Hello,

We equip inspection vans for a city sewer department and need a pipe inspection camera crawler on a tether. We expect to take 30 a year.

The customer's network is lined round sewers of 600 and 700 mm bore, with some flat-floored culverts. A run never changes bore between manholes. The lens has to sit on the pipe's axis in both sizes. Loose stones up to 25 mm high must pass underneath. The whole wall has to be recorded in one pass at 15 m/min or more, without stopping; our software does the rest.

Runs are up to 100 m, with falls up to 5%. At full length our tether takes about 60 N to drag. It is 13 mm thick and ends in a seven-contact MIL-DTL-5015 shell 20 plug. It brings 48 V, an RS-485 pair and a video pair. The surface unit, with its fuse and stop button, can spare 200 W for the crawler.

The crew lowers the crawler on ropes through a 600 mm manhole. If it dies in the pipe they pull it back by two ropes, with up to 1,000 N on each. One person carries it from the van, so please stay under 18 kg.

It works in sewage and is sometimes flooded. We need IP68, and the motor, camera and electronics housings must hold 1.5 bar. Now and then the crew will strap a 0.8 kg locating sonde to the camera.

Our yard does the repairs. They must be able to change a failed drive motor without disturbing any other.

Please tell us openly where a target is tight or still needs a test.

Regards,
Vehicle fit-out, sewer projects

## Design

**What the pipe asks**

- **Lens height.** I take 402 mm over the tyres and a 13 mm shoulder radius. In a 600 mm bore the pipe's axis is then √(287² − 188²) + 13 = 230 mm above the wheels' lowest point. In 700 mm it is 293 mm.
- **Pull.** Tether 60 N, a 5% fall 7 N and rolling about 7 N make about 75 N. On 150 mm wheels that is 2.8 N m a side.
- **Worst torque.** One wheel wedges and takes its side's whole peak, 7.8 N m.
- **Worst wheel load.** The crawler's whole weight, 15 kg or 147 N, lands on one wheel.

**Layout: what was weighed**

| Choice | Taken | Alternative | Why it loses |
|---|---|---|---|
| Picture | fixed 190° fisheye, ring light | pan-and-rotate head | at 250 mm/s, one turn a second leaves 250 mm between sweeps; it also needs motors and moving seals |
| Body | two side units on a bridge | one central body | opening it exposes both drives |
| Motors | one a side, with chains | one a wheel | twice the housings, glands and leads |
| Gearing | one worm shaft over two cross shafts | bevel pairs | bevel axes meet, so the shaft would end at the first cross shaft |
| Camera height | arms clamped by hand | powered lift | the bore never changes during a run |

**One worm shaft for the two wheels of a side**

Each gearmotor gives 1.53 N m at 210 rpm. Its worm shaft lies 25 mm above the axle line and carries two 5:1 worms. One drives the middle axle and the front chain, the other a countershaft and the rear chain. At the wheels, 1.53 × 5 × 0.74 (worm) × 0.97 (chain) = 5.5 N m; I rate it at 5.4, which pulls 72 N a side. Speed is 42 rpm, or 19.8 m/min.

An Oldham coupling keeps thrust and side load off the gearhead. The shaft's rear bearing takes the thrust both ways, and the front one floats.

A twelve-tooth sprocket has a pitch radius of 12.27 mm, so 7.8 N m puts 636 N in a 25H chain rated at 1,000 N. One worm set then passes 8.0 N m against its rated 6.5. Its maker must allow that peak, or the current limit must drop to 1.3 A; then a wedged wheel has to be tested. A screw lifts a shoe under the lower run to take up wear. Small wheels on the middle axle hang 32 mm clear of a flat floor.

**Axles that run under water**

A wheel axle's bearings stand 34 mm apart, and the tread's middle is 22.5 mm outside the outer one. With 147 N on the wheel, that bearing sees 147 × 56.7 / 34.2 = 244 N. At right angles to that, the chain's peak adds 636 × 7.7 / 34.2 = 143 N and the tread's thrust of 104 N up to 172 N, so about 400 N together. Two pressure lip seals, back to back, run on a hardened sleeve that can be replaced without the axle. The sleeve's flange throws grit off, and the wheel hub reaches over the seal carrier with a gap of about 0.7 mm.

**Arms that hold by friction**

With 259 mm between pivots and a range of 20 to 70°, the lens moves from 199 to 353 mm. The two bores need about 28° and 45°. The head tilts 30° each way, to be levelled.

Head and sonde weigh 2 kg. With their weight up to 65 mm ahead of the pivot, that makes 20 × (0.243 + 0.065) = 6 N m at the lowest angle; I design for 10 N m. Two clamp screws at 20 mm radius must each hold 10 / 0.02 / 2 = 250 N, which takes 1.7 kN of tension at a friction of 0.15. That is light work for an M6, which yields at 4.2 kN even in class A2-50.

**Pieces for thirty a year**

Thirty a year pays for no casting or moulding tools except the tyres' simple moulds. Apart from the circuit boards, the rest comes from plate, sheet and bar.

| Pieces | Material | Process | What it asks of the shape |
|---|---|---|---|
| Gear blocks, beams, motor plates, box, bridge, tie bar, posts, arm bracket | aluminium 6061-T6 | milled; all but the front beams anodised | cutter radii inside; paired bores from one set-up |
| Hubs, motor housings, caps, light and camera bodies | aluminium 6061-T6 | turned, some then milled | round forms |
| Arms | aluminium 6061-T6 | laser-cut | flat, the same left and right |
| Wheel axles, cross shafts, seal carriers, pivots | stainless 303 | turned; shaft seats ground | plain steps |
| Seal sleeves | stainless 420 | turned, hardened, ground | a rounded nose to open the lips |
| Worm shafts, sprockets | 42CrMo4 | turned, milled | room for keys and pins |
| Chain guides and shoes; wear strips | acetal | milled; laser-cut | shut in by the cover |
| Tyres | natural rubber | compression moulded | tread parts at the mould's split |
| Handle | mild steel S235 | bent rod | flattened ends |
| Light shield | polycarbonate | turned, polished | a flat ring |
| Drive board, light board | FR4 | etched, parts placed | flat, with room round the screw holes |

Bought parts are gearmotors, worm sets, couplings, chains, bearings, seals, connectors, camera, dome, rope eyes, fasteners, and the gas detector with its air-flow switch and relay.

**Power and leads**

The motor bridges limit each motor to 1.65 A: 2 × 1.65 × 48 = 158 W. The light adds 11 W and the camera 2.4 W, so 172 W at most, or about 178 W with the converters' losses. A limit of 1.9 A would give 15% more peak torque, but take about 202 W, which is 2 W too much. At the motors' rated 1.15 A it is about 130 W with those losses. The drive board sits in a sealed box on the bridge. The tether and both motor leads enter at its rear, camera and light leads at its front. The two motor plugs are keyed differently, so they cannot be swapped. Camera and light leads loop between the arms, so the head can be raised.

**Building it and opening it**

1. Build each side on the bench: worm shaft, motor unit, cross shafts, then cases, chains and covers.
2. Join the sides by tie bar and bridge.
3. Add bracket, arms with head, junction box, plugs and wheels.

Chain cases, gear sumps, box and head have ports for leak tests. To change a motor, the yard opens the cable ties, unplugs its lead and undoes four M4 flange screws. Housing, plate and motor then slide off rearwards, and the worm shaft stays in its bearings.

**Check against the brief**

| Target | Verdict |
|---|---|
| Lens on axis, 600 and 700 mm | met: 230 and 293 mm, within 199 to 353 |
| 25 mm stones | met: 32 mm at the middle wheels, 39 mm under the beams |
| 15 m/min | met: about 19 on the tyre shoulders in a 600 mm bore, with 48 V at the crawler; about 17 when 100 m of 2.5 mm² tether takes 4 V of it |
| Whole wall in one pass | to be tested with your software |
| 60 N tether on a 5% fall | drive met: 144 N against 75; grip to be tested, as it needs friction of 67 / 147 = 0.46; if it slips, it needs ballast within the 18 kg |
| 48 V, 200 W, your tether plug | met: about 130 W at rated load, and 178 W or 3.7 A with both motors at their current limit, losses included |
| 600 mm manhole | met: hung nose down from its rear eyes, it fits a 475 mm circle with the arms set for either bore |
| 1,000 N on each rope | met at the eyes, rated 120 kg each; whole load path to be pull-tested |
| 18 kg | met by estimate, 15 kg; to be weighed |
| IP68, 1.5 bar | to be tested; the lip seals are rated for 5 bar; the bare front beams and hubs must be anodised too, as sewage corrodes aluminium beside stainless steel |
| 0.8 kg sonde | met: about 6 N m against 10 |
| Motor change without disturbing another | met |

Weak spots that stay open:

- The dome stands foremost without a guard, because a guard would show in the picture. Set for a 600 mm bore, it reaches about 30 mm ahead of the front eyes, so it touches down first when the crawler is lowered nose down. The crew must set it down gently, and it needs a padded cap that a line pulls off from above; none is in the model yet.
- There is no brake. The drivers short the motors, but the worms can be driven backwards, which also helps recovery by rope. If a test shows that it rolls on a 5% fall with the power cut, it needs holding brakes.
- Near the end of its adjustment, the tensioner bends the chain about 35° each side of the shoe and loads it hard. A worn chain should be changed early; the wear limit must be worked out from the shoe's load, 2 × 636 × sin 35° = 730 N.
- The handle's pivots are 80 mm behind the middle axle, so the crawler hangs nose down from it. For a level carry they must move forward, over the centre of mass.
- In the rear covers only 0.9 mm of metal is left between the rope eye's hole and the seal carrier's bore. The hole must be drilled 1 mm less deep, which leaves 1.8 mm.
- The coil of spare motor lead at the rear can snag, so it must stay tied.

One weak spot I don't leave to the crew's care alone: the crawler has no explosion protection, so the sewer must be free of gas and aired by a fan throughout the run. Each crawler therefore comes with a gas detector and an air-flow switch, both bought in explosion-proof form, to hang in the air that leaves the run. Their relay stays in the van, in the 48 V line between your surface unit and the tether. It keeps the 48 V off the tether above 10% of the lower explosive limit, whenever the fan stops, and if the detector fails. This cut-off must be tested with your surface unit before the first run. Detector, switch and relay are still missing from the model. Please tell me whether your sewers are classed as explosive zones: there the crawler itself must be explosion-proof.

design.py (build123d, millimetres) builds the pieces and their assembly, and ends with product, the parts list, where each made piece names the folder of its shop programs. Its other words: bodies: what moves as one, the first standing still; joins: how the copies of a body hold; joints: a tree, each at 0 in the pose drawn; holds_by: the pair that keeps a setting, or hand, or load; stops: copies that meet at the end of a range; couples: gears, screws, belts and cables; rolls: how it runs on the floor; cables: drawn only; order: each copy with the way it comes from, and how far; show: about six seconds of the product at work; along: threaded on before the wire is fixed; yearly: how many are made in a year; spec: the ratings, loads, sizes and flows of such a product; drives: what moves each axis; tools: tool points with their payload. Part 1 of 4:

FILE: design.py
"""Pipe inspection camera crawler: two sealed side units on a bridge, and a fisheye camera with a ring light on two arms."""

import functools
import math

from build123d import *


RIGHT, LEFT = 1, -1
SIDES = (RIGHT, LEFT)
PX, NX, PY, NY, PZ, NZ = (1, 0, 0), (-1, 0, 0), (0, 1, 0), (0, -1, 0), (0, 0, 1), (0, 0, -1)
ON_BASE = (Align.CENTER, Align.CENTER, Align.MIN)

# ---- Standard sizes
PITCH = {2: 0.4, 2.5: 0.45, 3: 0.5, 4: 0.7, 5: 0.8, 6: 1}  # ISO metric coarse
CLEARANCE = {2: 2.4, 2.5: 2.9, 3: 3.4, 4: 4.5, 5: 5.5, 6: 6.6}  # ISO 273 medium
CAP_HEAD = {2: (3.8, 1.5), 3: (5.5, 2.5), 4: (7, 3), 5: (8.5, 4), 6: (10, 5)}  # ISO 4762: head, key
BUTTON_HEAD = {2.5: (4.7, 1.4, 1.5), 3: (5.7, 1.65, 2), 4: (7.6, 2.2, 2.5), 5: (9.5, 2.75, 3), 6: (10.5, 3.3, 4)}  # ISO 7380: head, height, key
SUNK_HEAD = 2.24  # ISO 10642: head over thread
BEARINGS = {6800: (10, 19, 5), 6900: (10, 22, 6), 6901: (12, 24, 6), 6902: (15, 28, 7)}  # bore, outside, width
SEATS = {number: (outside - 0.015, width) for number, (_, outside, width) in BEARINGS.items()}  # N7
FLOATING_SEATS = {number: (outside + 0.01, width) for number, (_, outside, width) in BEARINGS.items()}  # H7, for a bearing that is pressed on its shaft first, and slides in with it
FINE = 1  # pitch of the cap, gland and lens ring threads
LEAD_IN, SPIGOT_PLAY, EDGE_BREAK = 0.5, 0.03, 0.3
THREAD_L = {"case": 9, "eye": 16.6, "beam": 10.2, "post": 7.5, "lid": 6, "flange": 9.2, "tie": 11.5, "bridge": 9.5, "socket": 5.2, "floor": 6, "handle": 7.3, "board": 4.3,
            "stay": 9, "camera": 9.2, "module": 4.2, "lamp": 5.2, "pivot": 11, "wheel": 15, "shaft": 9.5, "block": 9.2}  # of the blind threads, by their screws
CORD, GROOVE_W, GROOVE_H = 1.5, 2.1, 1.15  # O-ring cord and its face groove
KEYS = {12: (4, 2.5, 1.8), 10: (3, 1.8, 1.4)}  # DIN 6885 by shaft: width, depth in the shaft, depth in the hub
ONE_KEY, TWIN_KEYS = (0,), (0, 180)  # sprockets and middle hubs sit on two keys, so that one wedged wheel may take its side's whole torque
SEAL_BORE, SEAL_OD, SEAL_W = 16, 24, 5  # lip seals, two back to back on each axle
CLIP_GROOVES = {15: (14.3, 1.1), 24: (25.2, 1.3)}  # DIN 471 on shafts, DIN 472 in the bore of 24: diameter, width
DOWEL_D, DOWEL_L, DOWEL_TIGHT, DOWEL_SLIP = 4, 12, (3.97, 7), (4.02, 5.5)  # reamed holes: diameter, depth
BLOCK_DOWEL, BLOCK_DOWEL_TIGHT, BLOCK_DOWEL_SLIP = (5, 10), (4.97, 6), (5.02, 4.5)
REAM_PILOT = (0.2, 0.6)  # a dowel's hole is drilled so much smaller, and deeper
SHIM_RING = (17, 23.8)  # DIN 988 17 x 24: it bears on a 6901's outer ring alone

# ---- Running gear. Pieces of a side unit have their origin on the middle axle, in the beam's inner face, with x outward.
WHEEL_D, TYRE_W, TREAD_BARS, TREAD_GROOVE, TREAD_DEEP = 150, 38, 38, 4, 3
AXLE_Z = WHEEL_D / 2
BEAM_X = 121  # from the middle of the crawler to a beam's inner face
CHAIN_PITCH, CHAIN_ROLLER, CHAIN_H, SPROCKET_TEETH = 6.35, 3.3, 6, 12  # ANSI 25H
FRONT_Y, REAR_Y = 158, -158.5  # short of whole pitches from their driving shafts: a new chain has 1.5 to spare, which its tensioner takes up
COUNTER_Y = -45  # countershaft
SHAFT_YS = (0, COUNTER_Y)
KEY_TURN = 180 / SPROCKET_TEETH  # the keys lie under a sprocket tooth, this far from straight down
HUB_X, RIM_D, HUB_L = 39, 100, 36  # a wheel's sizes count from HUB_X
HUB_SEAT, HUB_ROOM, WHEEL_WASHER_T = 20, 29, 2  # the seal carrier reaches into the hub, and the gap round it keeps grit out
WHEEL_BEARING_X = 35.5
SLEEVE_FLANGE_D, SLEEVE_FLANGE_T, SLEEVE_GAP, SLEEVE_RING = 24, {12: 4.5, 10: 3.5}, 0.4, 2  # seal sleeve: its flange by shaft, the gap to the carrier, and its O-ring from the hub
NOSE_D, NOSE_L, NOSE_EDGE, NOSE_BLEND = 14.4, 2.5, 0.2, 2  # its rounded taper opens the seals' lips, as ISO 6194 asks, and its end is the shoulder of 14 that a 6901 needs
END_WASHER = (4.3, 16, 1.5)  # on middle axle and countershaft: bore, outside, thickness
TYRE_Z = 3  # the tyre's inner wall
TREAD_SPLIT = TYRE_Z + 26  # the cross bars end here, and the shoulder blocks begin
MID_WHEEL_D, MID_TYRE_W, MID_BARS, MID_RIM_D, MID_HUB_L = 86, 12, 60, 64, 18
MID_TREAD_GROOVE, MID_TREAD_DEEP, MID_LIP = 1.6, 1.2, 1.5

# ---- Beams: a chain case inside, a side plate outside
BEAM_H, CASE_W, PLATE_T, BEAM_NOSE = 42, 18, 13, 6
BEAM_W, BEAM_TOP = CASE_W + PLATE_T, BEAM_H / 2
BEAM_JOINT = COUNTER_Y / 2  # the blue and the silver beam meet here
FRONT, REAR = 1, -1
BEAM_TIP = {FRONT: 218, REAR: -190}
BEAM_SHAFTS = {FRONT: (0, FRONT_Y), REAR: (COUNTER_Y, REAR_Y)}  # driving shaft, wheel axle
ISLANDS = {FRONT: ((24, 63), (120, 134)), REAR: ((-69, -78), (-135, -135))}  # between the chain's runs: from, to
ISLAND_YS = {FRONT: (24, 48, 134), REAR: (-69, -135)}  # their screws
DOWELS = {FRONT: ((36, 0), (FRONT_Y + 22, -11)), REAR: ((-78, 0), (REAR_Y - 22, -11))}  # locate each side plate on its case
MOUNT_YS, MOUNT_Z, MOUNT_RECESS = {FRONT: 36, REAR: -66.5}, 11.5, (8.5, 2.5)  # two screws, sunk in its floor, hold each case on the gear block
BLOCK_DOWELS = {FRONT: (49, -MOUNT_Z), REAR: (-76.5, MOUNT_Z)}  # keep the cases from turning on their pilots
CORNER_SCREW, TIP_SCREW = (4.3, 16.5), 24.75  # from the joint and the axle line; beyond the wheel axle
CHAIN_ROOM, ISLAND_W, CASE_FLOOR, CHAIN_X = 33, 13, 6.5, 12
CASE_RING_R, ISLAND_RING_R, SHAFT_RING_R = 18.75, 4.25, 14.75  # centre lines of the O-rings
PILOT_D, PILOT_L = 24.02, 2  # the gear block's outer bearings stand out, and centre the chain cases
SLIDING_SEAT = (24.01, 4.5)  # H7: they slide in the block, and do not reach the seat's floor
SHIM_T, END_FLOAT = 0.5, 0.05  # the shim behind each is picked from 0.1 to 1, in steps of 0.05, to leave its shaft 0.05 to 0.1 of float
PILOT_DEEP = PILOT_L + SHIM_T + END_FLOAT
SHAFT_WAY, RING_RELIEF, END_ROOM, BLOCK_RELIEF = 20, (15, 0.5), (19, 9), 1  # room round shafts, inner rings and the countershaft's end: diameter, depth
CARRIER_D, CARRIER_FLANGE, CARRIER_WAY = 28, (31, 1.5), 19
EYE_X, EYE_Z, EYE_SHANK, EYE_RING, EYE_WIRE, EYE_MIDDLE = 24.5, 10, 15, 11, 6, 28
EYE_LOCKS = (8.5, 13.5)  # set screws, from the beam's tip

# ---- Chain tensioner: a jack screw lifts a shoe, which bends the lower run into the bay of a guide.
# From where a new chain is taut, the shoe goes back 2 mm, which slackens it by 0.8, and on 5 mm, which takes up 1% of the front chain.
GUIDE_H, GUIDE_BAY, GUIDE_R, GUIDE_PLAY = 18.2, 5, 3.5, 0.1
GUIDE_T = CASE_W - CASE_FLOOR - 2 * GUIDE_PLAY
SHOE_YS = {end: (ISLANDS[end][0][1] + ISLANDS[end][1][0]) / 2 for end in (FRONT, REAR)}
SHOE_ZS, SHOE_L, SHOE_H, SHOE_R = {FRONT: -13.5, REAR: -13.3}, 20, 4.6, 20
TONGUE_W, TONGUE_H, TONGUE_T, TONGUE_R = 10, 13, 3, 2.5
TRACK = (-16, 7.5)  # the tongue's groove in the case's floor: from, to
STRIP_L, STRIP_T = 104, 1  # wear strip under the lower run
JACK_X, JACK_L, CASE_PORT = 11, 12, 16  # the jack screw lies wholly inside, behind a sealed plug; the grease port is this far ahead of it
SKID_ENDS, SKID_H, SKID_RAMP, PLUG_RECESS = (-9, 25), 15, 25, (11.5, 4.5)  # both plugs are sunk in a skid under the case, whose ramps ride over stones either way

# ---- Worm drive: two bought sets of 5:1 at 25 mm centres, with a lead angle of 19 degrees, on one shaft
MODULE, WORM_STARTS, WHEEL_TEETH, PRESSURE_ANGLE, BACKLASH = 1.5, 4, 20, 20, 0.1
WORM_X, WORM_Z, WORM_R = -24, 25, 9.1
GEAR_R = WORM_Z - WORM_R
WORM_PITCH = 2 * math.pi * GEAR_R / WHEEL_TEETH
FLANK_ANGLE = math.degrees(math.atan(math.tan(math.radians(PRESSURE_ANGLE)) * WORM_PITCH / (math.pi * MODULE)))
WORM_YS = [y + WORM_PITCH / 6 for y in SHAFT_YS]  # where a thread meets a gap of the keyed wheel
WORM_L, WORM_BORE, WORM_HUB, WORM_PIN = 24, 10, (14.5, 8), (3, 14)
WORM_REAR_SEAT, WORM_FRONT_SEAT = -70, 17  # where the seats of the shaft's bearings begin: the rear one takes the thrust both ways, and the front one floats
WORM_SPACER = (10.1, 13, 4.2)  # the shoulder that the front bearing is pressed up to, on the pinned worm: bore, outside, length
WORM_FRONT_BEARING = WORM_YS[0] + WORM_L / 2 + WORM_SPACER[2]
GEAR_FACE, GEAR_L, GEAR_D = 12, 18, 35.6
COUPLING_Y, COUPLING_D, COUPLING_L, COUPLING_GAP, TENON = -89, 19, 8, 0.3, (5, 3.5)  # Oldham coupling: its hub and its disc are equally long; tenon: width, height
TENON_PLAY = 0.1  # on each flank, which the sump's grease fills

# ---- Gear block, motor plate and motor housing
BLOCK_W, BLOCK_TOP, BLOCK_REAR, BLOCK_FRONT, BLOCK_CORNER = 53, 50, -82, 56, 0.5
BLOCK_SIDE = [(BLOCK_REAR, 0), (-75, -BEAM_TOP, BLOCK_CORNER), (BLOCK_FRONT, -BEAM_TOP, BLOCK_CORNER), (BLOCK_FRONT, BEAM_TOP), (14, BLOCK_TOP), (BLOCK_REAR, BLOCK_TOP, BLOCK_CORNER)]
REBATE_W, REBATE_REAR = 13, -28  # takes the tie bar
SUMP_W, SUMP_L, SUMP_TOP, MESH_L, MESH_TOP, SUMP_R = 20, 84, 9, 78, 18, 5  # room for the worm wheels
SUMP_RING = (SUMP_W + 6, SUMP_L + 6, SUMP_R + 3)
LID_W, LID_L, LID_T, LID_PITCH = 44, 98, 5, (36, 80)
INNER_SEAT, WORM_ROOM, SPIGOT_D = WORM_X - SUMP_W / 2, 23, 36
MOTOR_PLATE_T, MOTOR_PILOT = 8, (38, 1.5)
SPIGOT_RELIEF = 0.2  # the motor plate's spigot ends short of the block's step and of the bearing, so that the plate seats on its sealing face alone
SPIGOT_END = WORM_REAR_SEAT - SPIGOT_RELIEF
HOUSING_Y = BLOCK_REAR - MOTOR_PLATE_T
MOTOR_Y = HOUSING_Y - MOTOR_PILOT[1]
MOTOR_BOSS, MOTOR_PCD, MOTOR_SHAFT, MOTOR_SHAFT_L, MOTOR_FLAT, MOTOR_GRIP = 20, 28, 8, 14, 3, 5.5  # the gearmotor's face
GEARHEAD_L, MOTOR_L, ENCODER_L = 36.5, 71, 11.5
MOTOR_RING_R = 20.75
HOUSING_D, HOUSING_L, FLANGE_W, FLANGE_T, FLANGE_PITCH = 45, 127, 47, 4, 39
CAP_THREAD, CAP_L = 40, 21
GLAND_THREAD, GLAND_DEEP, GLAND_SEAT, GLAND_GAP, GLAND_D, GLAND_L, LEAD_D = 12, 8, 13, 1, 20, 16, 6
KNURL_PITCH, KNURL_DEEP, GLAND_KNURL = 1, 0.3, (1, GLAND_L - 2)  # straight knurl, DIN 82 RAA 1; on a gland nut: from, to
SLEEVE_D, SLEEVE_TAIL, COLLAR_SQUEEZE = 8, 3, 0.7  # the rubber bush lines the whole way of a lead

# ---- Bridge, posts and tie bar
POST_X, POST_T, POST_L, POST_FOOT, POST_TOP = 14, 10, 30, 47, 69
BRIDGE_Y, BRIDGE_L, BRIDGE_W, BRIDGE_T = -61, 282, 34, 8
BRIDGE_TOP = AXLE_Z + POST_TOP + BRIDGE_T
POST_SCREW_Z, POST_SCREW_PITCH, BRIDGE_SCREW_PITCH = 41, 13, 21
TIE_L, TIE_W, TIE_T, TIE_PITCH = 2 * (BEAM_X - BLOCK_W + REBATE_W), 44, 10, (149, 30)
TIE_TOP = AXLE_Z + BEAM_TOP + TIE_T

# ---- Junction box; its origin is the middle of its underside
BOX_Y, BOX_W, BOX_L, BOX_H, BOX_EAVES, BOX_RIDGE, FLOOR_T = -92, 90, 54, 41, 26, 38, 5
BOX_Z = BRIDGE_TOP + FLOOR_T
ROOM_W, ROOM_L, ROOM_H, LOFT_W, LOFT_H, ROOM_R = 69, 38, 22, 40, 36, 5
BOX_RING = (ROOM_W + 5, ROOM_L + 5, ROOM_R + 2.5)
FOOT_L, FOOT_SCREWS = 20, [(x, 38) for x in (-17.5, 17.5)]
BOX_PORT = (-9, -13)  # M5 port for the leak test, where the drive board has no part over its plug
FLOOR_SCREWS = [(x, y) for x in (-40.8, 40.8) for y in (-11, 11)]
BOARD_W, BOARD_L, BOARD_T, BOARD_Z, BOARD_R, BOARD_HOLE = 67, 36, 1.6, 3, 4, 2.7
BOARD_SCREWS = [(x, y) for x in (-29.5, 29.5) for y in (-14, 14)]
# Sealed connectors: flange, hole pitch, thread, its pitch, barrel length, rear barrel, coupling nut, contacts.
# Shells 20, 14S and 10SL are MIL-DTL-5015; shell 10 is the threaded miniature with the inserts of MIL-DTL-26482, and mates with none of those.
SHELLS = {"20": (38.1, 29.4, 31.75, 1.41, 19, 28.6, 36, 7), "14S": (30.2, 23, 22.2, 1.27, 14, 19, 28.6, 6), "10SL": (25.4, 18.3, 15.9, 1.06, 14, 15.9, 22.2, 3),
          "10": (23.8, 18.3, 15.9, 1.27, 14, 14.3, 22.2, 6)}
GASKET_T, SOCKET_T = 0.8, 2.8
# shell, x, z and face of the sockets for tether, camera, left motor, right motor (their leads cross in the coil), light, and a spare one
SOCKETS = [("20", 0, 20.5, REAR), ("14S", 0, 23, FRONT), *[(shell, s * 32, 13, face) for shell, face in (("10", REAR), ("10SL", FRONT)) for s in SIDES]]
HANDLE_PIVOT, HANDLE_ROD, HANDLE_R, HANDLE_TAIL, HANDLE_FLAT, HANDLE_TILT = (12, 19), 7.94, 51, 7, 16, 33
HANDLE_LEG = 79  # leaves about 50 for the fingers over the tether plug when the crawler hangs from it
HANDLE_T, HANDLE_PIN, HANDLE_EYE, HANDLE_WASHER_T = 0.4 * HANDLE_ROD, 6, 6.2, 1.6
HANDLE_GAP = HANDLE_R - HANDLE_T / 2 - BOX_W / 2

# ---- Arms
ARM_Z, ARM_L, ARM_ANGLE, ARM_T, ARM_GAP, ARM_ROOT, ARM_TIP = 129, 259, 40, 4.76, 80, 16, 12  # a driver reaches the lower pivot over the gear blocks
ARM_LOW, ARM_HIGH, CLAMP_R = 20, 70, 20  # ends of the clamp slot, from level
TILT_RANGE, TILT_R, TILT_PIN, TILT_PIN_HOLE = 30, 12, DOWEL_D, (DOWEL_TIGHT[0], 8)
BUSH_D, BUSH_FLANGE = 9, (16, 2)
STAY_D, STAY_XS = 9.525, (38, ARM_L - 75)
CHEEK_T, WEB_T, BRACKET_PITCH = 12, 6, (36, 20)
BRACKET_SIDE = [(-16, 0), (22, 0), (22, 45, 6), (-4, 45, 8), (-16, 33, 8)]
BRACKET_Y = 3

# ---- Head; its origin is the middle of the light's back, with y up and z to the rear
LIGHT_D, LIGHT_L, LIGHT_PCD, LIGHT_SCREW_COUNT = 132, 25, 106, 10
SHIELD_D, SHIELD_T, BEZEL_T, WINDOW_R = 100.5, 4, 6, 46
LAMP_ROOM, LAMP_FLOOR, LAMP_RING_R = (48, 91), -16, 48
LAMP_BOARD, LAMP_PCD = (50, 89), 58
RECESS_D, RECESS_L, LENS_THREAD, LENS_NECK, DOME_D = 48, 12, 32, 36, 40
DOME_T, DOME_FLANGE_D, DOME_RING_R = 2, 46, 20.75  # the dome's flange lies on an O-ring
COLLAR_D, COLLAR_THREAD, COLLAR_LIP = 54, 50, 1.5  # its collar stands high enough to shade it from every LED, and stays behind the lens's 190 degrees
MODULE_W, MODULE_PITCH, MODULE_GAP = 32, 28, 3  # board camera
HEAD_PORT_Z, HEAD_PORT_FACE = 9, (11, 0.7)  # M5 port under the camera body, for the leak test and the dry nitrogen fill
VENT_Y, VENT_D, VENT_NOTCH = 20.5, 3, (4, 1.5)  # joins the lamp room to the camera's, so that port and desiccant serve both
SACHET, SACHET_Y = (28, 11, 4), -11.5  # desiccant in the camera cap
CAMERA_D, CAMERA_L, CAMERA_FLANGE, LUG_L, LUG_SPAN, CAMERA_RING_R = 62, 31.5, 8, 29, (-2, 26), 27.5
CAMERA_THREAD, CONE_L = 52, 15
LOBES = [(s * x, y, r) for x, y, r in ((27, -32, 8.5), (8, 36, 5.5)) for s in SIDES]
LIGHT_GLAND, LEAD_WAY, LEAD_WAY_L = (25, 37.5), SLEEVE_D + 0.1, 17.5
TILT_Y, TILT_Z = 19, 15
TILT_AT = (0, ARM_L * math.cos(math.radians(ARM_ANGLE)), ARM_Z + ARM_L * math.sin(math.radians(ARM_ANGLE)))
HEAD_Y, HEAD_Z = TILT_AT[1] + TILT_Z, TILT_AT[2] - TILT_Y
LINK_WIRE, LINK_R, LINK_STRAIGHT, LINK_GATE, LINK_SLEEVE, GATE_X = 5, 9.5, 29, 6.5, 13, 11.5


def polar(r, angle):
    return r * math.cos(math.radians(angle)), r * math.sin(math.radians(angle))


def grid(w, h, x=0, y=0):
    return [(x + a * w / 2, y + b * h / 2) for a in (-1, 1) for b in (-1, 1)]


def lifted(points, z):
    return [(x, y, z) for x, y in points]


# ---- Hole patterns that two pieces share
def block_screws(end):
    """(y, z) of the screws that pass through a beam into the gear block."""
    corners = [(BEAM_JOINT + end * CORNER_SCREW[0], z * CORNER_SCREW[1]) for z in (-1, 1)]
    return corners + [(y, 0) for y in ISLAND_YS[end] if BLOCK_REAR < y < BLOCK_FRONT]


def case_screws(end):
    """(y, z) of the screws that end in the chain case."""
    return [(y, 0) for y in ISLAND_YS[end] if not BLOCK_REAR < y < BLOCK_FRONT] + [(BEAM_SHAFTS[end][1] + end * TIP_SCREW, 0)]


def mount_screws(end):
    """(y, z) of the screws that hold a chain case on the gear block, with its side plate on or off."""
    return [(MOUNT_YS[end], z * MOUNT_Z) for z in (-1, 1)]


def eye_locks(end):
    return [(EYE_X, BEAM_TIP[end] - end * y, BEAM_TOP) for y in EYE_LOCKS]


def socket_screws(shell, x, z, face):
    return [(u, face * BOX_L / 2, w) for u, w in grid(SHELLS[shell][1], SHELLS[shell][1], x, z)]


FLANGE_SCREWS = grid(FLANGE_PITCH, FLANGE_PITCH, WORM_X, WORM_Z)
MOTOR_SCREWS = [polar(MOTOR_PCD / 2, a) for a in range(45, 360, 90)]
LID_SCREWS = grid(*LID_PITCH)
POST_SCREWS = [(s * POST_SCREW_PITCH / 2, POST_SCREW_Z) for s in SIDES]
BRIDGE_SCREWS = grid(2 * (BEAM_X + POST_X), BRIDGE_SCREW_PITCH)
TIE_SCREWS = grid(*TIE_PITCH)
BRACKET_SCREWS = grid(*BRACKET_PITCH, 0, BRACKET_Y)
BRACKET_PIVOTS = [(y, ARM_Z - TIE_TOP + z) for y, z in ((0, 0), polar(CLAMP_R, (ARM_LOW + ARM_HIGH) / 2))]  # pivot, clamp
LIGHT_SCREWS = [polar(LIGHT_PCD / 2, k * 360 / LIGHT_SCREW_COUNT) for k in range(LIGHT_SCREW_COUNT)]
LAMP_SCREWS = [polar(LAMP_PCD / 2, a) for a in (30, 150, 270)]
MODULE_SCREWS = grid(MODULE_PITCH, MODULE_PITCH)
LOBE_SCREWS = [(x, y) for x, y, r in LOBES]
TILT_STOP = (TILT_Y - polar(TILT_R, ARM_ANGLE)[1], TILT_Z + polar(TILT_R, ARM_ANGLE)[0])


# ---- Sketches and features
def outline(corners, plane=Plane.XY):
    """A polygon; a third number rounds that corner."""
    with BuildSketch(plane) as sketch:
        Polygon(*[c[:2] for c in corners], align=None)
        for x, y, radius in (c for c in corners if len(c) == 3):
            fillet(sketch.vertices().sort_by_distance((x, y, 0))[0], radius)
    return sketch.sketch


def turned(profile):
    """Revolves a profile of (radius, z) about z."""
    revolve(outline(profile, Plane.XZ), axis=Axis.Z)


def drill(points, way, d, depth, lead_in=0):
    with Locations(*[Plane(p, z_dir=way) for p in points]):
        Cylinder(d / 2, depth, align=ON_BASE, mode=Mode.SUBTRACT)
        if lead_in:
            Cone(d / 2 + lead_in, d / 2, lead_in, align=ON_BASE, mode=Mode.SUBTRACT)


def tap(points, way, d, depth):
    """A blind thread, drilled two pitches deeper."""
    drill(points, way, d, depth)
    drill(points, way, d - PITCH[d], depth + 2 * PITCH[d])


def ream(points, way, d, depth):
    """A blind hole for a dowel."""
    drill(points, way, d, depth)
    drill(points, way, round(d) - REAM_PILOT[0], depth + REAM_PILOT[1])


def countersink(points, way, d, depth):
    drill(points, way, CLEARANCE[d], depth, (SUNK_HEAD * d - CLEARANCE[d]) / 2)


def ring_path(w, h, r):
    """The centre line of an O-ring: a circle, a racetrack or a rounded rectangle."""
    with BuildSketch() as path:
        if math.isclose(w, 2 * r):
            Circle(r)
        elif math.isclose(h, 2 * r):
            SlotOverall(w, h)
        else:
            RectangleRounded(w, h, r)
    return path.sketch


def groove_sketch(plane, w, h, r):
    with BuildSketch(plane) as sketch:
        add(ring_path(w + GROOVE_W, h + GROOVE_W, r + GROOVE_W / 2))
        add(ring_path(w - GROOVE_W, h - GROOVE_W, r - GROOVE_W / 2), mode=Mode.SUBTRACT)
    return sketch.sketch


def ring_groove(at, way, w, h, r, along=None):
    """A face groove for an O-ring, cut from the point `at` in the direction `way`."""
    extrude(groove_sketch(Plane(at, x_dir=along, z_dir=way), w, h, r), amount=GROOVE_H, dir=way, mode=Mode.SUBTRACT)


def round_ring(r):
    return 2 * r, 2 * r, r


def track_ring(ys, r):
    return abs(ys[-1] - ys[0]) + 2 * r, 2 * r, r


def middle(ys):
    return (ys[0] + ys[-1]) / 2


def knurl(d, start, stop):
    with BuildSketch(Plane.XY.offset(start)) as grooves:
        with PolarLocations(d / 2, round(math.pi * d / KNURL_PITCH)):
            RegularPolygon(KNURL_DEEP, 4)
    extrude(grooves.sketch, amount=stop - start, dir=PZ, mode=Mode.SUBTRACT)


def keyway_sketch(d, z, length):
    with BuildSketch(Plane((d / 2, 0, z), x_dir=PZ, z_dir=PX)) as sketch:
        SlotOverall(length, KEYS[d][0])
    return sketch.sketch


def shaft_keyways(d, z, length, turns):
    for turn in turns:
        extrude(Rot(0, 0, turn) * keyway_sketch(d, z, length), amount=KEYS[d][1], both=True, mode=Mode.SUBTRACT)


def hub_keyways(d, turns=ONE_KEY):
    with Locations(*[Rot(0, 0, turn) for turn in turns]):
        Box(d / 2 + KEYS[d][2], KEYS[d][0], 4 * HUB_L, align=(Align.MIN, Align.CENTER, Align.CENTER), mode=Mode.SUBTRACT)


# ---- Wheels
RIM_LIP = (RIM_D / 2 + 2, TYRE_Z + 2, TYRE_Z + 4)  # radius, from, to
HUB_PROFILE = [(6, HUB_SEAT + 0.3), (6.3, HUB_SEAT), (HUB_ROOM / 2, HUB_SEAT), (HUB_ROOM / 2, RIM_LIP[1] + LEAD_IN), (HUB_ROOM / 2 + LEAD_IN, RIM_LIP[1]), (RIM_LIP[0] - 0.5, RIM_LIP[1]),
               (RIM_LIP[0], RIM_LIP[1] + 0.5), (RIM_LIP[0], RIM_LIP[2]), (RIM_D / 2, RIM_LIP[2]), (RIM_D / 2, 39), (RIM_D / 2 - 1, 40), (45, 40), (41, HUB_L), (6.3, HUB_L),
               (6, HUB_L - 0.3)]
MID_HUB_PROFILE = [(5, 0.5), (5.5, 0), (MID_RIM_D / 2 + 1, 0), (MID_RIM_D / 2 + 1.5, 0.5), (MID_RIM_D / 2 + 1.5, MID_LIP), (MID_RIM_D / 2, MID_LIP), (MID_RIM_D / 2, MID_TYRE_W - 0.5),
                   (MID_RIM_D / 2 - 0.5, MID_TYRE_W), (12, MID_TYRE_W), (9, MID_HUB_L), (5.5, MID_HUB_L), (5, MID_HUB_L - 0.5)]
GLUE_LINE = 0.05


def tyre_profile(less):
    """The tyre's section, with its tread taken down by `less`."""
    r, wall = WHEEL_D / 2 - less, TYRE_Z + TYRE_W
    return [(RIM_LIP[0] + 0.3, TYRE_Z), (r, TYRE_Z, 3 - less / 2), (r, wall - less / 2, 13 - less), (RIM_D / 2 + 4, wall - less / 2), (RIM_D / 2 + GLUE_LINE, wall - 2),
            (RIM_D / 2 + GLUE_LINE, RIM_LIP[2]), (RIM_LIP[0] + 0.3, RIM_LIP[2])]


def make_tyre():
    with BuildPart() as tyre:
        turned(tyre_profile(0))
        with BuildSketch():
            with PolarLocations(WHEEL_D / 2, TREAD_BARS):
                Rectangle(2 * TREAD_DEEP + 1, TREAD_GROOVE)
        extrude(amount=TREAD_SPLIT, mode=Mode.SUBTRACT)  # grooves between the cross bars
        with BuildSketch(Plane.XY.offset(TREAD_SPLIT)):
            with PolarLocations(WHEEL_D / 2, TREAD_BARS, 180 / TREAD_BARS):
                Rectangle(30, TREAD_GROOVE)
        extrude(amount=TYRE_W, mode=Mode.SUBTRACT)  # staggered notches in the shoulder
        turned(tyre_profile(TREAD_DEEP))
    return tyre.part


def make_wheel_hub():
    with BuildPart() as hub:
        turned(HUB_PROFILE)
        hub_keyways(12)
    return hub.part


def make_middle_tyre():
    r, bore = MID_WHEEL_D / 2, MID_RIM_D / 2
    with BuildPart() as tyre:
        turned([(bore + 1.8, 0), (r, 0), (r, MID_TYRE_W, 2.5), (bore + GLUE_LINE, MID_TYRE_W), (bore + GLUE_LINE, MID_LIP), (bore + 1.8, MID_LIP)])
        with BuildSketch():
            with PolarLocations(r, MID_BARS):
                Rectangle(2 * MID_TREAD_DEEP, MID_TREAD_GROOVE)
        extrude(amount=MID_TYRE_W, mode=Mode.SUBTRACT)
    return tyre.part


def make_middle_hub():
    with BuildPart() as hub:
        turned(MID_HUB_PROFILE)
        hub_keyways(10, TWIN_KEYS)
    return hub.part


# ---- Shafts
SPROCKET_START, SPROCKET_END = CASE_FLOOR + 0.3, CHAIN_X + 10.5  # a wheel axle's inner bearing is pressed up to it, and floats clear of its seat's floor
SPROCKET_PRESS = 10.03  # a wheel axle's sprocket is pressed on; the two others are clamped by their shafts' end screws
OUTER_SEAT = PILOT_L - BEARINGS[6901][2]
AXLE_END, MID_END = HUB_X + HUB_L - 0.5, HUB_X + MID_HUB_L - 0.5
SLIP = 0.01  # off the radius of the seats that go together by hand: those of the wheels, of their outer bearings, and of the gear block's blind bearings
WHEEL_BEARING_END = WHEEL_BEARING_X + BEARINGS[6901][2]
AXLE_PROFILE = [(0, 1.5), (4.5, 1.5), (5, 2), (5, SPROCKET_START), (SPROCKET_PRESS / 2, SPROCKET_START + 0.3), (SPROCKET_PRESS / 2, SPROCKET_END), (7.5, SPROCKET_END), (7.5, WHEEL_BEARING_X),
                (6 - SLIP, WHEEL_BEARING_X), (6 - SLIP, AXLE_END - 1), (5.6, AXLE_END), (0, AXLE_END)]
GEAR_SHAFT = [(0, INNER_SEAT - 5), (4.5, INNER_SEAT - 5), (5 - SLIP, INNER_SEAT - 4.5), (5 - SLIP, INNER_SEAT), (5, INNER_SEAT + 0.3), (5, WORM_X + GEAR_L / 2), (7.5, WORM_X + GEAR_L / 2),
              (7.5, OUTER_SEAT), (6, OUTER_SEAT), (6, SPROCKET_START - 0.5), (5.85, SPROCKET_START), (5, SPROCKET_START)]


def clip_groove(d, start):
    floor, width = CLIP_GROOVES[d]
    return [(d / 2, start), (floor / 2, start), (floor / 2, start + width), (d / 2, start + width)]


COUNTER_END = SPROCKET_END - 0.3  # short of the sprocket's end, so that the washer clamps it
COUNTER_PROFILE = [*GEAR_SHAFT, (5, COUNTER_END - LEAD_IN), (5 - LEAD_IN, COUNTER_END), (0, COUNTER_END)]
MID_AXLE_PROFILE = [*GEAR_SHAFT, (5, HUB_X - 0.5), (5 - SLIP, HUB_X), (5 - SLIP, MID_END - 1), (4.6, MID_END), (0, MID_END)]
SPROCKET_KEY, GEAR_KEY = (10, CHAIN_X + 2.2, 14, TWIN_KEYS), (10, WORM_X - 0.5, 18, ONE_KEY)  # shaft, middle, length, turns
WHEEL_KEY, MID_KEY = (12, HUB_X + HUB_SEAT + 7.3, 14, ONE_KEY), (10, HUB_X + 8.5, 14, TWIN_KEYS)


def make_wheel_axle():
    with BuildPart() as axle:
        turned(AXLE_PROFILE)
        shaft_keyways(*SPROCKET_KEY)
        shaft_keyways(*WHEEL_KEY)
        tap([(0, 0, AXLE_END)], NZ, 5, THREAD_L["wheel"])
    return axle.part


def make_middle_axle():
    with BuildPart() as axle:
        turned(MID_AXLE_PROFILE)
        for key in (GEAR_KEY, SPROCKET_KEY, MID_KEY):
            shaft_keyways(*key)
        tap([(0, 0, MID_END)], NZ, 4, THREAD_L["shaft"])
    return axle.part


def make_countershaft():
    with BuildPart() as shaft:
        turned(COUNTER_PROFILE)
        shaft_keyways(*GEAR_KEY)
        shaft_keyways(*SPROCKET_KEY)
        tap([(0, 0, COUNTER_END)], NZ, 4, THREAD_L["shaft"])
    return shaft.part


# By shaft: where a seal sleeve begins, on the bearing or on the sprocket, and where the hub bears on it
SLEEVE_ENDS = {12: (WHEEL_BEARING_END, HUB_X + HUB_SEAT), 10: (SPROCKET_END, HUB_X)}
CARRIER_RING, SEAL_SUNK, BACKING_T = 4, 0.3, 1  # where a carrier's O-ring lies, how deep its outer seal, and the ring between circlip and seals


def sleeve_profile(shaft):
    """The wheel's screw clamps it under the hub. The seals run on it, and its flange throws the grit off them."""
    (start, stop), bore, land, rim = SLEEVE_ENDS[shaft], shaft / 2 + 0.01, SEAL_BORE / 2, SLEEVE_FLANGE_D / 2
    back, ring = stop - SLEEVE_FLANGE_T[shaft], stop - SLEEVE_RING
    return [(bore, start + 0.1), (bore + 0.1, start), (NOSE_D / 2, start, NOSE_EDGE), (land, start + NOSE_L, NOSE_BLEND), (land, back, 0.5), (rim, back), (rim, stop - 0.5), (rim - 0.5, stop),
            (bore + 0.1, stop), (bore, stop - 0.1), (bore, ring + 1), (shaft / 2 + 1.2, ring + 1), (shaft / 2 + 1.2, ring - 1), (bore, ring - 1)]


def make_seal_sleeve():
    with BuildPart() as sleeve:
        turned(sleeve_profile(12))
    return sleeve.part


def make_middle_sleeve():
    with BuildPart() as sleeve:
        turned(sleeve_profile(10))
    return sleeve.part


def carrier_length(shaft):
    return SLEEVE_ENDS[shaft][1] - SLEEVE_FLANGE_T[shaft] - SLEEVE_GAP - CASE_W


def seal_backs(shaft):
    """Where in a carrier the backs of its two seals meet."""
    return carrier_length(shaft) - SEAL_SUNK - SEAL_W


def carrier_profile(shaft):
    """One bore holds two lip seals, and on a wheel axle the outer bearing and its circlip behind them."""
    r, flange, length, seat = CARRIER_D / 2 + 0.015, CARRIER_FLANGE[0] / 2 - 0.1, carrier_length(shaft), SEATS[6901][0] / 2
    a, b, clip, (groove, width) = CARRIER_RING - 1, CARRIER_RING + 1, WHEEL_BEARING_END - CASE_W, CLIP_GROOVES[24]
    behind = [(seat, clip + width), (groove / 2, clip + width), (groove / 2, clip), (seat, clip)] if shaft == 12 else []
    shoulder = WHEEL_BEARING_X - CASE_W if behind else seal_backs(shaft) - SEAL_W
    return [(flange, 0), (flange, CARRIER_FLANGE[1]), (r, CARRIER_FLANGE[1]), (r, a), (CARRIER_D / 2 - 1.2, a), (CARRIER_D / 2 - 1.2, b), (r, b), (r, PLATE_T - 1),
            (r - 0.25, PLATE_T), (r - 0.25, length - 0.5), (r - 0.75, length), (seat + 0.3, length), (seat, length - 0.8),
            *behind, (seat, shoulder), (CARRIER_WAY / 2, shoulder), (CARRIER_WAY / 2, 0)]


def make_seal_carrier():
    with BuildPart() as carrier:
        turned(carrier_profile(12))
    return carrier.part


def make_middle_carrier():
    with BuildPart() as carrier:
        turned(carrier_profile(10))
    return carrier.part


# ---- Gearing
SPROCKET_R, SPROCKET_TIP, TOOTH_W, ROLLER_SEAT = CHAIN_PITCH / 2 / math.sin(math.pi / SPROCKET_TEETH), 13.7, 2.8, 1.7
HUB_FROM, HUB_TO = SPROCKET_START - CHAIN_X, SPROCKET_END - CHAIN_X
SPROCKET_PROFILE = [(5, HUB_FROM + 0.3), (5.3, HUB_FROM), (6.2, HUB_FROM), (6.2, HUB_FROM + 0.5), (8.5, HUB_FROM + 0.5), (8.5, -TOOTH_W / 2), (SPROCKET_TIP - 1.5, -TOOTH_W / 2),
                    (SPROCKET_TIP, 0.4 - TOOTH_W / 2), (SPROCKET_TIP, TOOTH_W / 2 - 0.4), (SPROCKET_TIP - 1.5, TOOTH_W / 2), (8.5, TOOTH_W / 2), (8.5, HUB_TO - 0.3), (8.2, HUB_TO), (5.3, HUB_TO), (5, HUB_TO - 0.3)]


def sprocket_gap():
    """The room for one roller, open toward +x: its seat, and two flanks at 30 degrees."""
    flank = 30
    x, y = SPROCKET_R - polar(ROLLER_SEAT, flank)[1], polar(ROLLER_SEAT, flank)[0]
    run, rise = polar(3.2, flank)
    return [(x + run, y + rise), (x, y), (SPROCKET_R - ROLLER_SEAT, 0), (x, -y), (x + run, -y - rise)]


def make_sprocket():
    a, b, c, d, e = sprocket_gap()
    with BuildPart() as sprocket:
        turned(SPROCKET_PROFILE)
        with BuildSketch(mode=Mode.PRIVATE) as gap:
            with BuildLine():
                ThreePointArc(b, c, d)
                Polyline(d, e, a, b)
            make_face()
        with BuildSketch():
            with PolarLocations(0, SPROCKET_TEETH, KEY_TURN):
                add(gap.sketch)
        extrude(amount=TOOTH_W, both=True, mode=Mode.SUBTRACT)
        hub_keyways(10, TWIN_KEYS)
    return sprocket.part


WORM_END, JOURNAL_R, WORM_COLLAR = WORM_FRONT_SEAT + BEARINGS[6900][2], BEARINGS[6902][0] / 2, (8.9, WORM_REAR_SEAT + BEARINGS[6902][2], 3)  # collar: radius, from, length
DISC_Y = COUPLING_Y + COUPLING_L + COUPLING_GAP
TENON_ROOT = DISC_Y + COUPLING_L + COUPLING_GAP
WORM_TAIL, WORM_PIN_Z = TENON_ROOT - TENON[1], (WORM_L + WORM_HUB[1]) / 2
WORM_SHAFT_PROFILE = [(0, WORM_TAIL), (JOURNAL_R - LEAD_IN, WORM_TAIL), (JOURNAL_R, WORM_TAIL + LEAD_IN), *clip_groove(15, WORM_REAR_SEAT - CLIP_GROOVES[15][1]), (JOURNAL_R, WORM_COLLAR[1]),
                      WORM_COLLAR[:2], (WORM_COLLAR[0], sum(WORM_COLLAR[1:])), (WORM_BORE / 2, sum(WORM_COLLAR[1:])), (WORM_BORE / 2, WORM_END - LEAD_IN), (WORM_BORE / 2 - LEAD_IN, WORM_END), (0, WORM_END)]
WORM_WAYS = (NY, PY)  # the two worms' hubs face each other
WORM_PIN_HOLES = [(WORM_BORE / 2, 0, y + way[1] * WORM_PIN_Z) for y, way in zip(WORM_YS, WORM_WAYS)]
TENON_W = TENON[0] - 2 * TENON_PLAY


def make_worm_shaft():
    """Its tail is the tenon that the coupling's disc slides on."""
    with BuildPart() as shaft:
        turned(WORM_SHAFT_PROFILE)
        with BuildSketch(Plane.XY.offset(WORM_TAIL)):
            Circle(2 * JOURNAL_R)
            Rectangle(4 * JOURNAL_R, TENON_W, mode=Mode.SUBTRACT)
        extrude(amount=TENON[1], mode=Mode.SUBTRACT)
        drill(WORM_PIN_HOLES, NX, WORM_PIN[0], WORM_BORE)
    return shaft.part


SPACER_PROFILE = [(WORM_SPACER[0] / 2, 0), (WORM_SPACER[1] / 2, 0), (WORM_SPACER[1] / 2, WORM_SPACER[2]), (WORM_SPACER[0] / 2, WORM_SPACER[2])]


def make_worm_spacer():
    """It lies between the pinned worm and the front bearing's inner ring."""
    with BuildPart() as spacer:
        turned(SPACER_PROFILE)
    return spacer.part


# ---- Beams
def beam_side(end):
    joint, tip, nose = BEAM_JOINT + end * 0.1, BEAM_TIP[end], BEAM_TIP[end] - end * BEAM_NOSE
    return [(joint, -BEAM_TOP), (nose, -BEAM_TOP), (tip, BEAM_NOSE - BEAM_TOP), (tip, BEAM_TOP - BEAM_NOSE), (nose, BEAM_TOP), (joint, BEAM_TOP)]


def across(x, points):
    return [(x, y, z) for y, z in points]


def case_side(end):
    """The beam's outline with its skid."""
    near, far = (SHOE_YS[end] + y for y in SKID_ENDS[::end])
    ramp, sole = end * SKID_H / math.tan(math.radians(SKID_RAMP)), -BEAM_TOP - SKID_H
    skid = [(near - ramp, -BEAM_TOP, 20), (near, sole, 10), (far, sole, 10), (far + ramp, -BEAM_TOP, 20)]
    return [beam_side(end)[0], *skid, *beam_side(end)[1:]]


def in_skid(end, along=0, deep=PLUG_RECESS[1]):
    """Where a plug seats."""
    return JACK_X, SHOE_YS[end] + along, deep - BEAM_TOP - SKID_H


def islands(end, width):
    with BuildSketch() as sketch:
        for ys in ISLANDS[end]:
            with Locations((middle(ys), 0)):
                add(ring_path(*track_ring(ys, width / 2)))
    return sketch.sketch


def tongue_track(end):
    with BuildSketch(Plane.YZ.offset(CASE_FLOOR)) as sketch:
        with Locations((SHOE_YS[end], middle(TRACK))):
            RectangleRounded(TONGUE_W + 2 * GUIDE_PLAY, TRACK[1] - TRACK[0], TONGUE_R)
    return sketch.sketch


SKID_WALL = BEAM_TOP + SKID_H - PLUG_RECESS[1] - CHAIN_ROOM / 2
SKID_THREADS = ((0, 6), (CASE_PORT, 5))  # M6 for the jack screw and its plug; M5 port for grease and for the leak test


def make_chain_case(end, side):
    shafts = BEAM_SHAFTS[end]
    with BuildPart() as case:
        extrude(outline(case_side(end), Plane.YZ), amount=CASE_W, dir=PX)
        with BuildSketch(Plane.YZ.offset(CASE_FLOOR)):
            with Locations((middle(shafts), 0)):
                SlotCenterToCenter(abs(shafts[1] - shafts[0]), CHAIN_ROOM)
            add(islands(end, ISLAND_W), mode=Mode.SUBTRACT)
        extrude(amount=CASE_W, mode=Mode.SUBTRACT)
        extrude(tongue_track(end), amount=TONGUE_T, dir=NX, mode=Mode.SUBTRACT)
        ring_groove((CASE_W, middle(shafts), 0), NX, *track_ring(shafts, CASE_RING_R), PY)
        for y in ISLAND_YS[end]:
            ring_groove((CASE_W, y, 0), NX, *round_ring(ISLAND_RING_R))
        drill([(CASE_FLOOR, shafts[1], 0)], NX, *FLOATING_SEATS[6800], LEAD_IN)
        drill([(CASE_FLOOR, shafts[1], 0)], NX, RING_RELIEF[0], SEATS[6800][1] + RING_RELIEF[1])
        drill([(0, shafts[0], 0)], PX, PILOT_D, PILOT_DEEP, LEAD_IN)
        drill([(0, shafts[0], 0)], PX, SHAFT_WAY, CASE_FLOOR)
        drill(across(CASE_W, block_screws(end)), NX, CLEARANCE[4], CASE_W)
        tap(across(CASE_W, case_screws(end)), NX, 4, THREAD_L["case"])
        ream(across(CASE_W, DOWELS[end]), NX, *DOWEL_TIGHT)
        drill(across(CASE_FLOOR, mount_screws(end)), NX, *MOUNT_RECESS)
        drill(across(CASE_FLOOR, mount_screws(end)), NX, CLEARANCE[4], CASE_FLOOR)
        ream([(0, *BLOCK_DOWELS[end])], PX, *BLOCK_DOWEL_SLIP)
        for along, d in SKID_THREADS:
            drill([in_skid(end, along, 0)], PZ, *PLUG_RECESS)
            drill([in_skid(end, along)], PZ, d, SKID_WALL)
        if side == LEFT:
            mirror(about=Plane.YZ, mode=Mode.REPLACE)
    return case.part


def make_right_front_chain_case():
    return make_chain_case(FRONT, RIGHT)


def make_left_front_chain_case():
    return make_chain_case(FRONT, LEFT)


def make_right_rear_chain_case():
    return make_chain_case(REAR, RIGHT)


def make_left_rear_chain_case():
    return make_chain_case(REAR, LEFT)


def make_chain_guide(end):
    """It sits on the islands. The upper run slides on its back, and the lower one under its two horns.."""
    (_, near), (far, _) = ISLANDS[end]
    with BuildPart() as guide:
        with BuildSketch():
            add(islands(end, GUIDE_H))
            with Locations((SHOE_YS[end], GUIDE_BAY)):
                Rectangle(abs(far - near), GUIDE_H / 2 - GUIDE_BAY, align=(Align.CENTER, Align.MIN))
            offset(amount=GUIDE_R)
            offset(amount=-GUIDE_R)  # the cutter's radius in the corners
            add(islands(end, ISLAND_W + 2 * GUIDE_PLAY), mode=Mode.SUBTRACT)
        extrude(amount=GUIDE_T)
    return guide.part


def make_front_chain_guide():
    return make_chain_guide(FRONT)


def make_rear_chain_guide():
    return make_chain_guide(REAR)


def make_chain_shoe():
    """The chain slides over its crown."""
    with BuildPart() as shoe:
        with BuildSketch():
            Rectangle(SHOE_L, 2 * SHOE_H, align=(Align.CENTER, Align.MIN))
            with Locations((0, SHOE_H - SHOE_R)):
                Circle(SHOE_R, mode=Mode.INTERSECT)
        extrude(amount=GUIDE_T)
        with BuildSketch():
            RectangleRounded(TONGUE_W, TONGUE_H, TONGUE_R, align=(Align.CENTER, Align.MIN))
        extrude(amount=-TONGUE_T)
    return shoe.part


STRIP_HOLES = [(0, CLEARANCE[6]), (CASE_PORT, 4)]  # for the jack screw, which keeps it in place, and for the grease


def make_wear_strip():
    with BuildPart() as strip:
        with BuildSketch():
            with Locations((0, JACK_X - middle((CASE_FLOOR, CASE_W)))):
                RectangleRounded(STRIP_L, GUIDE_T, 1)
            for x, d in STRIP_HOLES:
                with Locations((x, 0)):
                    Circle(d / 2, mode=Mode.SUBTRACT)
        extrude(amount=STRIP_T)
    return strip.part


def carrier_ys(end):
    return [y for y in BEAM_SHAFTS[end] if y != COUNTER_Y]

def make_side_plate(end, side):
    with BuildPart() as plate:
        extrude(outline(beam_side(end), Plane.YZ.offset(CASE_W)), amount=PLATE_T, dir=PX)
        seats = [(CASE_W, y, 0) for y in carrier_ys(end)]
        drill(seats, PX, *CARRIER_FLANGE, LEAD_IN)
        drill([(x + CARRIER_FLANGE[1], y, z) for x, y, z in seats], PX, CARRIER_D, PLATE_T, LEAD_IN)
        if end == REAR:
            drill([(CASE_W, COUNTER_Y, 0)], PX, *END_ROOM)
        drill(across(CASE_W, block_screws(end) + case_screws(end)), PX, CLEARANCE[4], PLATE_T)
        ream(across(CASE_W, DOWELS[end]), PX, *DOWEL_SLIP)
        tap([(EYE_X, BEAM_TIP[end], EYE_Z)], (0, -end, 0), 6, THREAD_L["eye"])
        drill(eye_locks(end), NZ, 3, BEAM_TOP - EYE_Z)
        if side == LEFT:
            mirror(about=Plane.YZ, mode=Mode.REPLACE)
    return plate.part


def make_right_front_plate():
    return make_side_plate(FRONT, RIGHT)


def make_left_front_plate():
    return make_side_plate(FRONT, LEFT)


def make_right_rear_plate():
    return make_side_plate(REAR, RIGHT)


def make_left_rear_plate():
    return make_side_plate(REAR, LEFT)


# ---- Gear block and motor housing
BLOCK_SIDE_SCREWS = across(0, block_screws(FRONT) + block_screws(REAR))
BLOCK_MOUNT_SCREWS = across(0, mount_screws(FRONT) + mount_screws(REAR))
BLOCK_POST_SCREWS = [(0, BRIDGE_Y + y, z) for y, z in POST_SCREWS]
BLOCK_LID_SCREWS = [(WORM_X + x, BEAM_JOINT + y, -BEAM_TOP) for x, y in LID_SCREWS]
BLOCK_FLANGE_SCREWS = [(x, BLOCK_REAR, z) for x, z in FLANGE_SCREWS]
BLOCK_TIE_SCREWS = [(x - BEAM_X, y, BEAM_TOP) for x, y in TIE_SCREWS if x > 0]


def make_gear_block(side):
    shafts, worm = [(0, y, 0) for y in SHAFT_YS], [(WORM_X, BLOCK_REAR, WORM_Z)]
    rebate = [(REBATE_REAR, BEAM_TOP, 5), (BLOCK_FRONT, BEAM_TOP), (BLOCK_FRONT, BLOCK_TOP), (REBATE_REAR, BLOCK_TOP)]
    with BuildPart() as block:
        extrude(outline(BLOCK_SIDE, Plane.YZ), amount=BLOCK_W, dir=NX)
        extrude(outline(rebate, Plane.YZ.offset(-BLOCK_W)), amount=REBATE_W, dir=PX, mode=Mode.SUBTRACT)
        for length, top in ((SUMP_L, SUMP_TOP), (MESH_L, MESH_TOP)):
            with BuildSketch(Plane.XY.offset(-BEAM_TOP)):
                with Locations((WORM_X, BEAM_JOINT)):
                    RectangleRounded(SUMP_W, length, SUMP_R)
            extrude(amount=BEAM_TOP + top, mode=Mode.SUBTRACT)
        drill(shafts, NX, *SLIDING_SEAT, LEAD_IN)
        drill(shafts, NX, SHAFT_WAY, -WORM_X)
        drill([(INNER_SEAT, y, 0) for y in SHAFT_YS], NX, *SEATS[6800], 0.3)
        drill(shafts, NX, RING_RELIEF[0], SEATS[6800][1] + BLOCK_RELIEF - INNER_SEAT)
        drill(worm, PY, SPIGOT_D, WORM_REAR_SEAT - BLOCK_REAR, LEAD_IN)
        drill([(WORM_X, WORM_REAR_SEAT, WORM_Z)], PY, *SEATS[6902], LEAD_IN)
        drill(worm, PY, WORM_ROOM, WORM_FRONT_SEAT - BLOCK_REAR)
        drill(worm, PY, FLOATING_SEATS[6900][0], WORM_END + BLOCK_RELIEF - BLOCK_REAR)
        for at in shafts:
            ring_groove(at, NX, *round_ring(SHAFT_RING_R))
        for at in BLOCK_MOUNT_SCREWS:
            ring_groove(at, NX, *round_ring(ISLAND_RING_R))
        ring_groove(worm[0], PY, *round_ring(MOTOR_RING_R))
        ring_groove((WORM_X, BEAM_JOINT, -BEAM_TOP), PZ, *SUMP_RING, PX)
        tap(BLOCK_SIDE_SCREWS, NX, 4, THREAD_L["beam"])
        tap(BLOCK_MOUNT_SCREWS, NX, 4, THREAD_L["block"])
        ream(across(0, BLOCK_DOWELS.values()), NX, *BLOCK_DOWEL_TIGHT)
        tap(BLOCK_POST_SCREWS, NX, 4, THREAD_L["post"])
        tap(BLOCK_LID_SCREWS, PZ, 3, THREAD_L["lid"])
        tap(BLOCK_FLANGE_SCREWS, PY, 4, THREAD_L["flange"])
        tap(BLOCK_TIE_SCREWS, NZ, 5, THREAD_L["tie"])
        if side == LEFT:
            mirror(about=Plane.YZ, mode=Mode.REPLACE)
    return block.part


def make_right_gear_block():
    return make_gear_block(RIGHT)


def make_left_gear_block():
    return make_gear_block(LEFT)


def make_sump_lid():
    with BuildPart() as lid:
        with BuildSketch():
            RectangleRounded(LID_W, LID_L, 6)
        extrude(amount=-LID_T)
        drill(lifted(LID_SCREWS, 0), NZ, CLEARANCE[3], LID_T)
        drill([(0, 0, 0)], NZ, 5, LID_T)  # M5 port for fluid grease and for the leak test
    return lid.part


PLATE_MOTOR_SCREWS = [(WORM_X + x, SPIGOT_END, WORM_Z + z) for x, z in MOTOR_SCREWS]
WELL_D, WELL_L, HEAD_ROOM, BOSS_BORE = 23.5, SPIGOT_END - MOTOR_Y - MOTOR_GRIP, 6, MOTOR_BOSS + 0.05


def make_motor_plate(side):
    """Its ear stands on the rear beam and takes the wheel's load."""
    face = [(-BLOCK_W, 0, 2), (-0.2, 0), (-0.2, BEAM_TOP + 3.5, 3.3), (6.6, BEAM_TOP + 3.5, 3.3), (6.6, BEAM_TOP), (BEAM_W, BEAM_TOP), (BEAM_W, BLOCK_TOP, 16), (-BLOCK_W, BLOCK_TOP, 2)]
    with BuildPart() as plate:
        extrude(outline(face, Plane.XZ.offset(-BLOCK_REAR)), amount=MOTOR_PLATE_T, dir=NY)
        with Locations(Plane((WORM_X, BLOCK_REAR, WORM_Z), z_dir=PY)):
            Cylinder(SPIGOT_D / 2 - SPIGOT_PLAY, SPIGOT_END - BLOCK_REAR, align=ON_BASE)  # holds the worm's rear bearing in
        chamfer(plate.edges().group_by(Axis.Y)[-1], LEAD_IN)
        with Locations(Plane((WORM_X, HOUSING_Y, WORM_Z), z_dir=NY)):
            Cylinder(MOTOR_PILOT[0] / 2 - SPIGOT_PLAY, MOTOR_PILOT[1], align=ON_BASE)
        chamfer(plate.edges().group_by(Axis.Y)[0], LEAD_IN)
        drill([(WORM_X, SPIGOT_END, WORM_Z)], NY, WELL_D, WELL_L)
        drill([(WORM_X, MOTOR_Y, WORM_Z)], PY, BOSS_BORE, MOTOR_GRIP)
        drill(PLATE_MOTOR_SCREWS, NY, HEAD_ROOM, WELL_L)
        drill(PLATE_MOTOR_SCREWS, NY, CLEARANCE[3], WELL_L + MOTOR_GRIP)
        ring_groove((WORM_X, HOUSING_Y, WORM_Z), PY, *round_ring(MOTOR_RING_R))
        drill(BLOCK_FLANGE_SCREWS, NY, CLEARANCE[4], MOTOR_PLATE_T)
        if side == LEFT:
            mirror(about=Plane.YZ, mode=Mode.REPLACE)
    return plate.part


def make_right_motor_plate():
    return make_motor_plate(RIGHT)


def make_left_motor_plate():
    return make_motor_plate(LEFT)


def cap_socket(thread, top):
    """The mouth that a cap screws into, from the top down: lead-in, seal bore, thread and relief.."""
    r = thread / 2
    return [(r + 0.9, top), (r + 0.5, top - 1), (r + 0.5, top - 6), (r, top - 6), (r, top - 13.5), (r + 0.2, top - 13.5), (r + 0.2, top - 16.5)]


def cap_spigot(thread):
    """A cap's spigot, from its end up to its shoulder: thread, relief and O-ring groove.."""
    r = thread / 2
    return [(r - 0.7, -13), (r, -12.3), (r, -7.7), (r - 0.8, -7.7), (r - 0.8, -5.7), (r + 0.45, -5.7), (r + 0.45, -4), (r - 0.7, -4), (r - 0.7, -2), (r + 0.45, -2), (r + 0.45, 0)]


def gland_socket(top):
    """Thread, seat for the rubber bush, and hole for the lead.."""
    r = GLAND_THREAD / 2
    return [(r, top), (r, top - GLAND_DEEP), (r - FINE / 2, top - GLAND_DEEP), (r - FINE / 2, top - GLAND_SEAT), (LEAD_WAY / 2, top - GLAND_SEAT), (LEAD_WAY / 2, top - GLAND_SEAT - SLEEVE_TAIL)]


HOUSING_PROFILE = [(MOTOR_PILOT[0] / 2, 0.4), (MOTOR_PILOT[0] / 2 + 0.4, 0), (32.5, 0), (32.5, FLANGE_T), (HOUSING_D / 2, FLANGE_T, 1.5), (HOUSING_D / 2, HOUSING_L - 0.3), (HOUSING_D / 2 - 0.3, HOUSING_L),
                   *cap_socket(CAP_THREAD, HOUSING_L), (MOTOR_PILOT[0] / 2, HOUSING_L - 16.5)]
MOTOR_CAP_PROFILE = [(17.25, -13), *cap_spigot(CAP_THREAD), (HOUSING_D / 2 - 0.3, 0), (HOUSING_D / 2, 0.3), (HOUSING_D / 2, 11, 14), (GLAND_D / 2 + 0.5, CAP_L), *gland_socket(CAP_L), (17.25, CAP_L - GLAND_SEAT - SLEEVE_TAIL)]
GLAND_PROFILE = [(LEAD_WAY / 2, -GLAND_DEEP), (GLAND_THREAD / 2 - 0.7, -GLAND_DEEP), (GLAND_THREAD / 2, 0.7 - GLAND_DEEP), (GLAND_THREAD / 2, -2), (GLAND_THREAD / 2 - 0.8, -2), (GLAND_THREAD / 2 - 0.8, 0),
                 (GLAND_D / 2 - 0.5, 0), (GLAND_D / 2, 0.5), (GLAND_D / 2, GLAND_L - 1), (GLAND_D / 2 - 1, GLAND_L), (7.5, GLAND_L), (LEAD_WAY / 2, GLAND_L - 5)]


def make_motor_housing():
    with BuildPart() as housing:
        turned(HOUSING_PROFILE)
        with BuildSketch():
            RectangleRounded(FLANGE_W, FLANGE_W, 4)
        extrude(amount=HOUSING_L, mode=Mode.INTERSECT)
        drill(lifted(grid(FLANGE_PITCH, FLANGE_PITCH), 0), PZ, CLEARANCE[4], FLANGE_T)
    return housing.part


def make_motor_cap():
    with BuildPart() as cap:
        turned(MOTOR_CAP_PROFILE)
    return cap.part


def make_gland_nut():
    with BuildPart() as nut:
        turned(GLAND_PROFILE)
        knurl(GLAND_D, *GLAND_KNURL)
    return nut.part


# ---- Bridge
POST_FACE = [(0, BEAM_TOP), (POST_X + POST_T / 2, BEAM_TOP), (POST_X + POST_T / 2, POST_TOP), (POST_X - POST_T / 2, POST_TOP), (POST_X - POST_T / 2, POST_FOOT, 5), (0, POST_FOOT)]
POST_TOP_SCREWS = [(POST_X, s * BRIDGE_SCREW_PITCH / 2, POST_TOP) for s in SIDES]
BRIDGE_BOX_SCREWS = [(x, BOX_Y + y - BRIDGE_Y) for x, y in FOOT_SCREWS]


def make_post():
    with BuildPart() as post:
        extrude(outline(POST_FACE, Plane.XZ), amount=POST_L / 2, both=True)
        drill(across(0, POST_SCREWS), PX, CLEARANCE[4], POST_X + POST_T / 2)
        tap(POST_TOP_SCREWS, NZ, 4, THREAD_L["bridge"])
    return post.part
